People who put up a slackline between two trees also want to ride it, as a garden zip line or as part of an obstacle course. They need a rope pulley for flat webbing: it rolls along the line while a rider hangs below it from a handle, ring or seat.

The line is already tensioned and tied at both ends, so the pulley must go on and come off anywhere along it, by hand and without tools. Gravity is the only drive, and many gardens slope gently. The pulley stays outdoors for a season in rain, dust and grit, and nobody will grease it. It must run true when the rider swings, and the webbing must not jam beside whatever it runs on.

Riders weigh up to 120 kg, and they bounce. The pulley is supplied ready to hang a load from one point. Some riders will want to fit their own connector instead.

| Subject | Target or limit |
| --- | --- |
| Webbing | 50 mm wide, 2 to 3 mm thick |
| Working load, hanging straight down | 4 kN, with no lasting damage |
| Breaking load | 20 kN or more |
| Slope on which it rolls unaided with a rider | 1 in 20 |
| Size without the connector | at most 80 mm across the line, 70 mm along it, 95 mm high |
| Mass, complete | at most 350 g |
| Rider's own connector | bar up to 12 mm thick |
| Upkeep | none; outdoor use |
| Volume | 10,000 a year |

---

**What the rider does to it**

A 120 kg rider weighs 1.18 kN, so the 4 kN working load allows for a bounce of 3.4 times body weight. At 4 kN nothing may yield and the bearings must survive. At 20 kN parts may bend, but the rider must not fall. With a load path on each side of the webbing, each side carries 2 kN in work and 10 kN at the breaking load.

**Getting onto a line that is tied at both ends**

The frame has to open. A hook-shaped frame, open at one side, would need no gate, but its single cheek carries everything in bending. For a cheek 10 mm thick the lever is 33.7 mm: 4 kN × 33.7 mm = 135 N m. Even at 50 mm wide it would see about 810 MPa at 20 kN, more than aluminium can bear.

I use two side plates on one axle, with the bottom left open. The webbing goes in edgewise between the plates' lower ends and is turned flat under the roller. A connector through an eye in each plate then closes the frame and carries the rider.

**Bringing 57 mm down to 20 mm**

The plates stand 57.4 mm apart at the roller. If they ran straight down, a crossbar would have to span them. With the rider at its middle, a 12 mm bar would see 4 kN × 61.4 mm / 4 = 61 N m, or 360 MPa in work and 1,800 MPa at the breaking load. That fails.

So each plate has an S-shaped offset that brings its lower end 18.7 mm inward, leaving 20 mm between the ends. A small delta quick link of 8 mm bar fits there. The offset slopes at 40 degrees and takes 43 mm of height. At 20 degrees, with the same bend radii, it would take 61 mm and the plate would be about 101 mm high, over the limit.

The pull at the eye is out of line with the hub, so each eye tries to swing outward. The link's base is straight for 20 mm and then curves down, so its corners push the eyes back in. At 20 kN this takes about 10 kN × 18.1 / 54.1 = 3.3 kN a side, and I allow 3.5 kN. The plates pass that thrust into the stack on the axle. In work they don't pry at its ends; at 20 kN I estimate that a tilting plate pries at a collar's rim with 1.4 kN, still to be tested.

**Rolling on a gentle slope**

A plain bush on a 12 mm axle inside a 28 mm barrel drags at about 0.15 × 6 / 14 = 0.064 of the load. That is more than a 1 in 20 slope gives, so the roller runs on ball bearings.

The 6901-2RS (12 × 24 × 6 mm) is sealed and greased for life. One at each end gives 2 × 1.46 = 2.9 kN of static rating, too little for 4 kN. Two at each end give 5.8 kN. I order C3 clearance, because the press fit uses up some of it.

The bearings sit at the ends of the roller to keep the axle's lever short. From the middle of a pair to the middle of a plate is 8.95 mm, so the axle sees 2 kN × 8.95 mm = 17.9 N m, or 106 MPa. With all four together in mid-roller it would see about 290 MPa, and 1,460 MPa at the breaking load. As placed, 20 kN gives 530 MPa, below the 620 MPa or so that cold-drawn 304 stainless bar bears. A 10 mm axle would reach about 910 MPa.

**Keeping the webbing on the barrel**

The tread is 52.5 mm wide, which leaves 50 mm webbing 2.5 mm of play. The flanges stand 4 mm above the barrel, higher than the thickest webbing. The gap between a flange and its plate is 1.1 mm at most with the plate square, and about 1.3 mm with it tilted in its play, so 2 mm webbing can't wedge there. The barrel leaves 2 mm of wall over the bearings. A step 0.2 mm high and 2 mm wide runs beside each flange.

**A stack that can't squeeze the balls**

A 31.5 mm spacer tube, exactly as long as the bearing shoulders are apart, holds the inner rings at the right distance. At 3.5 kN its 54 mm² section sees 65 MPa. A 0.8 mm washer lies outside each bearing pair, and the same washer lies outside each plate. Tube and washers are 15 mm across, so they touch no part of a bearing but its inner ring, which is 15.8 mm across.

Each axle end has a shoulder with a 6 mm tip. A collar seats on the shoulder and the tip is riveted into it. The shoulders set the length and leave 0.3 mm of end play, so riveting can't load the bearings. A 12 mm bolt with its head, lock nut and washers would measure about 86 mm, over the 80 mm limit, and could be undone. The price of riveting is that worn bearings can't be replaced.

**Materials and processes at 10,000 a year**

- **Side plates:** 7075-T6 aluminium, drop forged, then milled, reamed and anodised. One part serves both sides, so the dies make 20,000 a year. Milling from solid would turn nearly nine tenths of the block into chips. The edges are rounded by 1.9 mm on a 4 mm plate, so the dies can part at mid-edge. I estimate 260 MPa in work, still to be tested; 6061-T6, which yields near 275 MPa, leaves hardly any margin. At 20 kN the sum gives 1,300 MPa, over twice what 7075-T6 bears, so the plates must be thicker. By how much has to be worked out and tested, as bending eases the stress; each millimetre adds about 20 g, 2 mm of width and, at 20 kN, 30 MPa in the axle. With 2 mm more the axle would see 590 MPa, so near the 620 or so it bears that the bar's real strength must be tested first.
- **Roller:** 6061-T6, turned from bar and clear anodised with the bearing seats masked. The seats are N7, because the outer rings turn under the load and would creep if loose.
- **Axle:** tips turned on cold-drawn 304 bar, then ground centreless so that the bearings slide on.
- **Collars:** 304, cold headed and pierced.
- **Washers:** 304, stamped from strip.
- **Tube:** 6061-T6, cut from drawn tube and faced.
- **Bought:** the bearings, and the quick link with its nut, in cold-drawn 316 stainless, ordered for a 600 kg working load and a breaking load of at least 25 kN.

The link's gate opens 9 mm, and the plates' rims are 4.2 mm at their thickest. The nut takes about twelve turns by hand.

**Order of assembly**

1. Press two bearings into one end of the roller, home on the shoulder.
2. Put the axle through them, slide on the tube, and press in the other two bearings over the axle.
3. On each end stack a washer, a plate, a second washer and a collar.
4. Rivet both tips; check spin and end play.
5. Pass the eyes through the open link one after the other, and screw the gate shut.

**Check against the brief**

| Target | Verdict |
| --- | --- |
| 50 mm webbing, 2 to 3 mm thick | Met: tread 52.5 mm, side gap about 1.3 mm at most |
| 4 kN, no lasting damage | To be tested. Axle 106 MPa, plate about 260 MPa, bearings 5.8 kN if they share evenly |
| 20 kN breaking load | Missed by the sum, and still to be tested. Axle 530 MPa, or 590 with 2 mm more plate; as drawn, the plates take a set and may break, and the bearings are ruined |
| Rolls on 1 in 20 | To be tested; seals and webbing add drag |
| 80 × 70 × 95 mm | Met as drawn: 72.2 over the rivets × 62.8 × 82.9 mm, which leaves 7.8 mm of width for thicker plates |
| 350 g | Open: about 310 g as drawn, which leaves 40 g for the thicker plates, the lugs and the catch; 2 mm more plate would take it all |
| Rider's own 12 mm connector | Fit met: each eye is about 24 × 30 mm. Full strength missed with a straight pin |
| No upkeep, outdoors | To be tested; the bearings are sealed, but their steel, the tube and the roller's seats are bare |
| Runs true when the rider swings | To be tested; the 4 mm flanges steer the roller |
| On and off by hand | To be tested; the webbing has room to turn flat between the plates, but a tight line resists the twist |

The rider's own connector fits, but with a straight pin the plates miss full strength. A straight pin doesn't push the eyes inward, so I estimate that the plate just reaches yield at its hub at 4 kN and pries at the collar. As drawn, only the supplied link keeps the plates below yield at 4 kN. To hold the eyes in with any connector, the plates' lower ends need lugs that hook together as the plates swing in line. These must bear about 3.5 kN at 20 kN; their shape has to be worked out and tested, and they add mass. The model below still lacks the lugs, the thicker plates and the gate catch, and no pulley may be sold without all three. Thread friction alone keeps the gate shut, so the rider must check it before each ride. The link's nut needs a spring catch that opens by hand, which makes the link a dearer, special order.

design.py (build123d, millimetres) builds the pieces and their assembly, and ends with product, the parts list, where each made piece names the folder of its shop programs. Its other words: bodies: what moves as one, the first standing still; joins: how the copies of a body hold; joints: a tree, each at 0 in the pose drawn; after: joints that move first; holds_by: the pair that keeps a setting, or hand, or load; stops: copies that meet at the end of a range; order: each copy with the way it comes from, and how far; show: about six seconds of the product at work; stands: false if it is held, hung or bolted down; mounted: what a wall, door or bench holds; set: formed after fitting; slack: loose by nature, but captive; along: threaded on before the wire is fixed; carries: the load of its use; yearly: how many are made in a year; spec: the ratings, loads, sizes and flows of such a product; tolerances: datums, sizes and fits that matter, by piece.

FILE: design.py
"""Webbing pulley for a 50 mm slackline, with a delta quick link; as drawn, its plates miss the 20 kN breaking load."""
from math import cos, radians, sin, tan

from build123d import *


# Roller
TREAD = 52.5  # takes 50 mm slackline webbing
BARREL_D, ROOT_D, ROOT_W = 28, 28.4, 2
FLANGE_D, FLANGE_T, FLANGE_R = 36, 1.5, 0.5
ROLLER_BORE = 22  # leaves the shoulder that a 6901 asks for
ROLLER_END = TREAD / 2 + FLANGE_T

# Sealed ball bearings 6901-2RS C3, two flush in each end of the roller; their static ratings add up to 5.8 kN
BEARING_BORE, BEARING_D, BEARING_W, INNER_RING_D, SEAL_D, ROWS = 12, 24, 6, 15.8, 16.2, 2
SEAT_D, SEAT_LEAD = BEARING_D - 0.015, 0.4  # N7 seat for the 6901, whose outer ring turns
SEAT_BAND = [-0.013, 0.008]  # the limits of 24 N7, from the seat as drawn
SEAT_DEPTH = ROWS * BEARING_W  # the outer rings are pressed home on the shoulders
BEARING_AT = ROLLER_END - SEAT_DEPTH

# The washer under the collars also serves as the end spacer; like the tube, it touches only the inner ring
TUBE_D, TUBE_BORE = 15, 12.5  # the tube is as long as the shoulders are apart, and takes the plates' inward thrust
WASHER_D, WASHER_T = 15, 0.8
WASHER_BORE = 12.2
END_PLAY = 0.3  # the rivets leave the stack free: the plates swing, and the balls are not preloaded

# Side plate: X runs from the axle to the eye, the inner face lies on Z = 0. Half outlines are corners (x, y, radius).
PLATE_T, EDGE_R = 4, 1.9
OUTLINE = [(-23, 0, 60), (-11.5, 29.5, 12), (6, 32, 23), (28, 24, 22), (45, 28, 18), (73, 0, 21)]
EYE = [(30.5, 0, 70), (29.5, 11.5, 5), (42, 16, 7), (58.5, 0, 10)]
BEND_START, BEND_R, BEND_ANGLE, EYE_GAP = 17, 28, 40, 20
PLATE_AT = ROLLER_END + WASHER_T + END_PLAY / 2
EYE_OFFSET = PLATE_AT - EYE_GAP / 2
PANEL_H, RIM_W, EYE_RIM_W = 0.2, 4, 4.8  # the outer face stands a fine step above both rims
SLOT_R, SLOT_HALF_ANGLE, SLOT_APEX, SLOT_CROWN_R, SLOT_TIP_R = 13.8, 42, 21, 7, 1
SLOT_ANGLES = (-6, 186)
PLATE_HOLE = 12.07  # reamed; anodised, it swings on the axle
SPOT_D = 17.5  # the washer's seat is spot-faced, which gives the hub its thickness

# Axle of cold-drawn bar, and its rivet collars; the far end is as the near one
AXLE_D, AXLE_LEAD = BEARING_BORE - 0.01, 0.3  # g6 seat for the 6901
AXLE_END = PLATE_AT + PLATE_T  # the shoulder on which the collar is riveted
TIP_D, TIP_ROOT_R, COLLAR_BORE = 6, 0.4, 6.1
RIVET_D, RIVET_CROWN = 7.4, 0.2
RIVET_H, RIVET_SINK = 0.9, 1.5  # the head fills a counterbore with a coned floor
COLLAR_D, COLLAR_TOP_D, COLLAR_RIM, COLLAR_H = 15, 7.8, 1, 3.2
HUB_D = 12  # the collar's hub centres the washer and reaches through it to the shoulder
RIVET_SEAT = [(COLLAR_BORE / 2, COLLAR_H - RIVET_SINK), (RIVET_D / 2, COLLAR_H - RIVET_H), (RIVET_D / 2, COLLAR_H)]
COLLAR_OUTSIDE = [(COLLAR_TOP_D / 2, COLLAR_H), (COLLAR_D / 2, WASHER_T + COLLAR_RIM), (COLLAR_D / 2, WASHER_T), (HUB_D / 2, WASHER_T),
                  (HUB_D / 2, 0), (COLLAR_BORE / 2 + TIP_ROOT_R, 0), (COLLAR_BORE / 2, TIP_ROOT_R)]

# Bought 8 mm delta quick link: the origin is the middle of its base bar, the free corner points to -Y.
BAR_D, LINK_BASE, CORNER_R, APEX_R, HALF_ANGLE = 8, 20, 14, 12, 15
LINK_LEG = (LINK_BASE / 2 + (CORNER_R - APEX_R) * cos(radians(HALF_ANGLE))) / sin(radians(HALF_ANGLE))
THREAD_D, PITCH, RUN_OUT = 10, 1.5, 0.8  # M10 on both upset ends of the bar
ENGAGED, OPENING = 8, 9  # the shut nut holds both threads

# Its gate nut: Z runs from the tail to the mouth.
NUT_AF, NUT_AT, NUT_SINK = 13, 15, 0.5
NUT_FACE_D, NUT_CONE_D, NUT_EDGE_R = 12.4, 16, 0.8
NUT_CHAMFER = (NUT_CONE_D - NUT_FACE_D) / 2 * tan(radians(40))
LIP_H, LIP_BORE = 0.5, 8.6  # stops the nut behind the thread when shut and at the link's corner when open
NUT_L = LIP_H + 2 * ENGAGED + OPENING + NUT_SINK
GATE = Plane(Pos(LINK_BASE / 2, -CORNER_R) * Rot(0, 0, -HALF_ANGLE) * Pos(CORNER_R, 0) * Rot(90, 0, 0))
NUT_LEG = NUT_AT + LIP_H + ENGAGED
NUT_END, FREE_END = GATE.offset(NUT_LEG), GATE.offset(NUT_LEG + OPENING)
FREE_THREAD_L = ENGAGED + NUT_SINK
LINK_BENDS = [(CORNER_R, 90 + HALF_ANGLE, LINK_BASE), (CORNER_R, 90 + HALF_ANGLE, LINK_LEG),
              (APEX_R, 180 - 2 * HALF_ANGLE, LINK_LEG - NUT_LEG - OPENING)]  # radius, angle, straight after it

AXLE_HEIGHT, LEAN, NUT_TURN = 31.85, 8.4, 41
AXLE = Plane((0, 0, AXLE_HEIGHT), x_dir=(0, -cos(radians(LEAN)), -sin(radians(LEAN))), z_dir=(1, 0, 0)).location
ENDS = [AXLE * Rot(180, 0, 0), AXLE]
BEARINGS = [end * Pos(0, 0, BEARING_AT + row * BEARING_W) for end in ENDS for row in range(ROWS)]
LINK = Location((-7.2, -37.5, 17), (11.3, -6.8, 9.8))
NUT = LINK * GATE.offset(NUT_AT).location * Rot(0, 0, NUT_TURN)


def rounded(half):
    """A face, symmetric about X, from the corners of its upper half."""
    corners = half + [(x, -y, r) for x, y, r in half[-2:0:-1]]
    with BuildSketch() as shape:
        Polygon(*[(x, y) for x, y, _ in corners[::-1]], align=None)
        for x, y, r in corners:
            fillet(shape.vertices().sort_by_distance((x, y, 0))[0], r)
    return shape.face()


def joggle(below, above):
    """The S-shaped side view of the plate, between two distances from its middle surface."""
    ramp = (EYE_OFFSET - 2 * BEND_R * (1 - cos(radians(BEND_ANGLE)))) / sin(radians(BEND_ANGLE))
    with BuildSketch() as side:
        with BuildLine():
            ends = []
            for h in (below, above):
                hub = Line((-40, PLATE_T / 2 + h), (BEND_START, PLATE_T / 2 + h))
                bend = JernArc(hub @ 1, hub % 1, BEND_R + h, -BEND_ANGLE)
                slope = PolarLine(bend @ 1, ramp, -BEND_ANGLE)
                back = JernArc(slope @ 1, slope % 1, BEND_R - h, BEND_ANGLE)
                eye_end = PolarLine(back @ 1, 30, 0)
                ends.append((hub @ 0, eye_end @ 1))
            for a, b in zip(*ends):
                Line(a, b)
        make_face()
    return side.face()


def slot_core():
    """A crescent slot about the Y axis, less its tip radius."""
    right, left = (Vector(0, SLOT_R).rotate(Axis.Z, a) for a in (-SLOT_HALF_ANGLE, SLOT_HALF_ANGLE))
    with BuildSketch() as core:
        with BuildLine():
            FilletPolyline(right, (0, SLOT_APEX), left, radius=SLOT_CROWN_R)
            ThreePointArc(left, (0, SLOT_R), right)
        make_face()
    return core.face()


def make_plate_forging():
    outline, eye = rounded(OUTLINE), rounded(EYE)
    sheet, skin = joggle(-PLATE_T / 2, PLATE_T / 2), joggle(0, PLATE_T / 2 + PANEL_H)
    with BuildPart() as panel:
        with BuildSketch(Plane.XZ):
            add(skin)
        extrude(amount=40, both=True)
        with BuildSketch():
            offset(outline, -RIM_W)
            offset(eye, EYE_RIM_W, mode=Mode.SUBTRACT)
        extrude(amount=30, both=True, mode=Mode.INTERSECT)
    with BuildPart() as forging:
        with BuildSketch(Plane.XZ):
            add(sheet)
        extrude(amount=40, both=True)
        with BuildSketch():
            add(outline)
            add(eye, mode=Mode.SUBTRACT)
        extrude(amount=30, both=True, mode=Mode.INTERSECT)
        fillet(forging.edges() - forging.edges().filter_by(Axis.Z) - forging.edges().filter_by(Axis.Y), EDGE_R)
        add(panel)
    return forging.part


def make_side_plate():
    forging, core = make_plate_forging(), slot_core()
    with BuildPart() as plate:
        add(forging)
        with BuildSketch():
            offset([core.rotate(Axis.Z, angle) for angle in SLOT_ANGLES], SLOT_TIP_R)
            Circle(PLATE_HOLE / 2)
        extrude(amount=2 * PLATE_T, both=True, mode=Mode.SUBTRACT)
        with BuildSketch(Plane.XY.offset(PLATE_T)):
            Circle(SPOT_D / 2)
        extrude(amount=PLATE_T, mode=Mode.SUBTRACT)
    return plate.part


def make_roller():
    half = [(BARREL_D / 2, TREAD / 2 - ROOT_W), (ROOT_D / 2, TREAD / 2 - ROOT_W), (ROOT_D / 2, TREAD / 2),
            (FLANGE_D / 2, TREAD / 2), (FLANGE_D / 2, ROLLER_END), (SEAT_D / 2 + SEAT_LEAD, ROLLER_END),
            (SEAT_D / 2, ROLLER_END - SEAT_LEAD), (SEAT_D / 2, BEARING_AT), (ROLLER_BORE / 2, BEARING_AT)]
    with BuildPart() as roller:
        with BuildSketch(Plane.XZ) as section:
            Polygon(*half, *[(r, -z) for r, z in half[::-1]], align=None)
            fillet(section.vertices().group_by(Axis.X)[-1], FLANGE_R)
        revolve(axis=Axis.Z)
    return roller.part


def pin(tip):
    """The axle, with the outline of a tip measured from its shoulder."""
    half = [(AXLE_D / 2, -AXLE_LEAD), (AXLE_D / 2 - AXLE_LEAD, 0), (TIP_D / 2, 0), *tip]
    with BuildPart() as axle:
        with BuildSketch(Plane.XZ) as section:
            Polygon(*[(r, AXLE_END + z) for r, z in half], *[(r, -AXLE_END - z) for r, z in half[::-1]], align=None)
            fillet([section.vertices().sort_by_distance((TIP_D / 2, z, 0))[0] for z in (-AXLE_END, AXLE_END)], TIP_ROOT_R)
        revolve(axis=Axis.Z)
    return axle.part


def make_axle():
    """Both tips are drawn as riveted into their collars."""
    return pin([(TIP_D / 2, COLLAR_H - RIVET_SINK), *RIVET_SEAT, (TIP_D / 2, COLLAR_H + RIVET_CROWN), (0, COLLAR_H + RIVET_CROWN)])


def make_rivet_collar():
    with BuildPart() as collar:
        with BuildSketch(Plane.XZ):
            Polygon(*RIVET_SEAT, *COLLAR_OUTSIDE, align=None)
        revolve(axis=Axis.Z)
    return collar.part


def ring(outside, bore, height):
    with BuildPart() as body:
        with BuildSketch():
            Circle(outside / 2)
            Circle(bore / 2, mode=Mode.SUBTRACT)
        extrude(amount=height)
    return body.part


def make_washer():
    return ring(WASHER_D, WASHER_BORE, WASHER_T)


def make_spacer_tube():
    return ring(TUBE_D, TUBE_BORE, 2 * BEARING_AT)


def make_bearing_inner_ring():
    return ring(INNER_RING_D, BEARING_BORE, BEARING_W)


def make_bearing_outer_ring():
    return ring(BEARING_D, SEAL_D, BEARING_W)


def make_link_body():
    with BuildPart() as link:
        with BuildLine():
            bar = Line(NUT_END.origin, GATE.origin)
            for radius, angle, straight in LINK_BENDS:
                bend = JernArc(bar @ 1, bar % 1, radius, angle)
                bar = PolarLine(bend @ 1, straight, direction=bend % 1)
        with BuildSketch(NUT_END):
            Circle(BAR_D / 2)
        sweep()
        with BuildSketch(NUT_END):
            Circle(THREAD_D / 2)
        extrude(amount=-ENGAGED)
        with BuildSketch(FREE_END):
            Circle(THREAD_D / 2)
        extrude(amount=FREE_THREAD_L)
        with BuildSketch(FREE_END.offset(FREE_THREAD_L)):
            Circle(THREAD_D / 2)
        extrude(amount=RUN_OUT, taper=45)
    return link.part


def make_gate_nut():
    with BuildPart() as nut:
        with BuildSketch(Plane.XZ):
            Polygon((LIP_BORE / 2, 0), (NUT_FACE_D / 2, 0), (NUT_CONE_D / 2, NUT_CHAMFER), (NUT_CONE_D / 2, NUT_L - NUT_CHAMFER),
                    (NUT_FACE_D / 2, NUT_L), (THREAD_D / 2 + NUT_SINK, NUT_L), (THREAD_D / 2, NUT_L - NUT_SINK),
                    (THREAD_D / 2, LIP_H), (LIP_BORE / 2, LIP_H), align=None)
        revolve(axis=Axis.Z)
        with BuildSketch() as hexagon:
            RegularPolygon(NUT_AF / 2, 6, major_radius=False)
            fillet(hexagon.vertices(), NUT_EDGE_R)
        extrude(amount=NUT_L, mode=Mode.INTERSECT)
    return nut.part


if __name__ == "__main__":
    plate, collar, washer = make_side_plate(), make_rivet_collar(), make_washer()
    inner, outer = make_bearing_inner_ring(), make_bearing_outer_ring()
    assembly = Compound(children=[
        AXLE * make_axle(),  # Axle-1
        AXLE * make_roller(),  # Roller-1
        AXLE * Pos(0, 0, -BEARING_AT) * make_spacer_tube(),  # Spacer tube-1
        *[place * inner for place in BEARINGS],  # Bearing inner ring
        *[place * outer for place in BEARINGS],  # Bearing outer ring
        *[end * Pos(0, 0, ROLLER_END) * washer for end in ENDS],  # End spacer
        *[end * Pos(0, 0, PLATE_AT) * plate for end in ENDS],  # Side plate
        *[end * Pos(0, 0, AXLE_END) * washer for end in ENDS],  # Head washer
        *[end * Pos(0, 0, AXLE_END) * collar for end in ENDS],  # Rivet collar
        LINK * make_link_body(),  # Link body-1
        NUT * make_gate_nut(),  # Gate nut-1
    ])

LINK_PIVOT = [-16, -35, 14]  # the link slides and swings freely in both eyes, about no fixed point
LIFTED = {"link.turn": -15, "link.tilt": 14}  # the link swung up in the eyes, its gate clear of the plate
GATE_OPEN = -360 * (FREE_THREAD_L + OPENING) / PITCH
RATING = 20000  # breaking load to be reached, which the plates as drawn miss; the working load is a fifth of it
PULL = Plane(AXLE).x_dir
EYES = [(end * Pos(rounded(EYE).bounding_box().max.X, 0, (EYE_GAP + PLATE_T) / 2)).position for end in ENDS]
NEAR, FAR = [-1, 0, 0], [1, 0, 0]
BEARING = {"bought": "BEARING 6901", "order_as": "6901-2RS C3: two contact seals, greased for life"}
QUICK_LINK = {"bought": "delta quick link 8 mm, cold-drawn stainless 316 of 600 MPa proof stress, working load 600 kg, breaking load 25 kN or more",
              "material": "cold-drawn stainless steel 316", "finish": "polished stainless steel"}
AXLE_STACK = ["Axle-1", "Spacer tube-1", *[f"Bearing inner ring-{n + 1}" for n in range(len(BEARINGS))],
              *[f"{name}-{n}" for name in ("End spacer", "Head washer", "Rivet collar") for n in (1, 2)]]
OUTER_RINGS = [f"Bearing outer ring-{n + 1}" for n in range(len(BEARINGS))]
SEATS = [[SEAT_D / 2, 0, side * (BEARING_AT + BEARING_W)] for side in (-1, 1)]


def thread(male, start, end):
    return {"male": male, "d": THREAD_D, "pitch": PITCH, "from": start, "to": end}


def press_bearings(first, side):
    return [{"put": [f"Bearing inner ring-{n}", f"Bearing outer ring-{n}"], "from": side, "travel": 25} for n in range(first, first + ROWS)]


product = {
    "name": "Webbing pulley with delta quick link",
    "yearly": 10000,
    "pieces": {
        "Side plate": {"folder": "side_plate", "material": "aluminium 7075-T6", "finish": "#2a35b0 anodised aluminium"},
        "Roller": {"folder": "roller", "material": "aluminium 6061-T6", "finish": "aluminium"},
        "Axle": {"folder": "axle", "material": "stainless steel 304", "finish": "stainless steel", "set": True},
        "Rivet collar": {"folder": "rivet_collar", "material": "stainless steel 304", "finish": "stainless steel"},
        "Head washer": {"folder": "washer", "material": "stainless steel 304", "finish": "stainless steel"},
        "End spacer": {"folder": "washer", "material": "stainless steel 304", "finish": "stainless steel"},
        "Spacer tube": {"folder": "spacer_tube", "material": "aluminium 6061-T6", "finish": "aluminium"},
        "Bearing inner ring": {**BEARING, "grams": 4},
        "Bearing outer ring": {**BEARING, "grams": 6},
        "Link body": {**QUICK_LINK, "threads": [thread(True, NUT_END.origin, NUT_END.offset(-ENGAGED).origin),
                                                thread(True, FREE_END.origin, FREE_END.offset(FREE_THREAD_L).origin)]},
        "Gate nut": {**QUICK_LINK, "threads": [thread(False, [0, 0, NUT_L], [0, 0, LIP_H])]},
    },
    "bodies": {"frame": ["Side plate-1", "Side plate-2"], "axle": AXLE_STACK, "roller": ["Roller-1", *OUTER_RINGS],
               "link": ["Link body-1"], "nut": ["Gate nut-1"]},
    "joins": [*[[outer_ring, "Roller-1", "press"] for outer_ring in OUTER_RINGS], *[["Axle-1", f"Rivet collar-{n}", "stake"] for n in (1, 2)]],
    "joints": [
        # Each plate swings freely on the axle; the link through both eyes keeps them in line, so they move as one
        {"name": "axle", "type": "hinge", "on": "frame", "moves": "axle", "at": AXLE.position, "axis": FAR},
        {"name": "roller", "type": "hinge", "on": "axle", "moves": "roller", "at": AXLE.position, "axis": FAR},
        {"name": "link", "type": "ball", "on": "frame", "moves": "link", "at": LINK_PIVOT, "axis": FAR, "slack": True},
        {"name": "gate", "type": "screw", "on": "link", "moves": "nut", "at": NUT.position, "axis": Plane(NUT).z_dir, "pitch": PITCH,
         "range": [GATE_OPEN, 0], "after": LIFTED, "holds_by": ["Gate nut-1", "Link body-1"]},
    ],
    "stops": [{"joint": "gate", "at": end, "between": ["Gate nut-1", "Link body-1"]} for end in (GATE_OPEN, 0)],
    "order": [
        {"group": "pulley", "steps": [
            {"put": ["Roller-1"]},
            *press_bearings(1, NEAR),
            {"put": ["Axle-1"], "from": FAR, "travel": 75},  # it pilots the tube and all that follows
            {"put": ["Spacer tube-1"], "from": FAR, "travel": 55},
            *press_bearings(1 + ROWS, FAR),
            *[{"put": [f"{name}-{n}"], "from": side, "travel": 30}
              for name in ("End spacer", "Side plate", "Head washer", "Rivet collar") for n, side in ((1, NEAR), (2, FAR))]]},
        {"put": ["Link body-1", "Gate nut-1"]},
        {"put": ["@pulley"], "along": "Link body-1"},  # one eye after the other passes through the open gate
    ],
    "show": [
        {"move": LIFTED, "seconds": 0.8},
        {"move": {"gate": GATE_OPEN}, "seconds": 1.4},
        {"move": {"gate": 0}, "seconds": 1.4},
        {"move": dict.fromkeys(LIFTED, 0), "seconds": 0.6},
        {"move": {"roller": 1080}, "seconds": 2, "steady": True},
    ],
    "carries": [{"on": ["Link body-1"], "newtons": RATING / 5, "way": PULL}],
    "stands": False,
    "mounted": ["Roller-1"],  # the webbing bears the roller, which rides on it
    "tolerances": {"Roller": {"datums": [SEATS[0], [(BARREL_D + FLANGE_D) / 4, 0, TREAD / 2]],
                              "features": [{"at": seat, "size": SEAT_BAND} for seat in SEATS]}},
    "spec": {"grams": 310,
             "loads": [{"on": f"Side plate-{n}", "newtons": RATING / 2, "way": PULL, "at": eye} for n, eye in enumerate(EYES, 1)]},
}
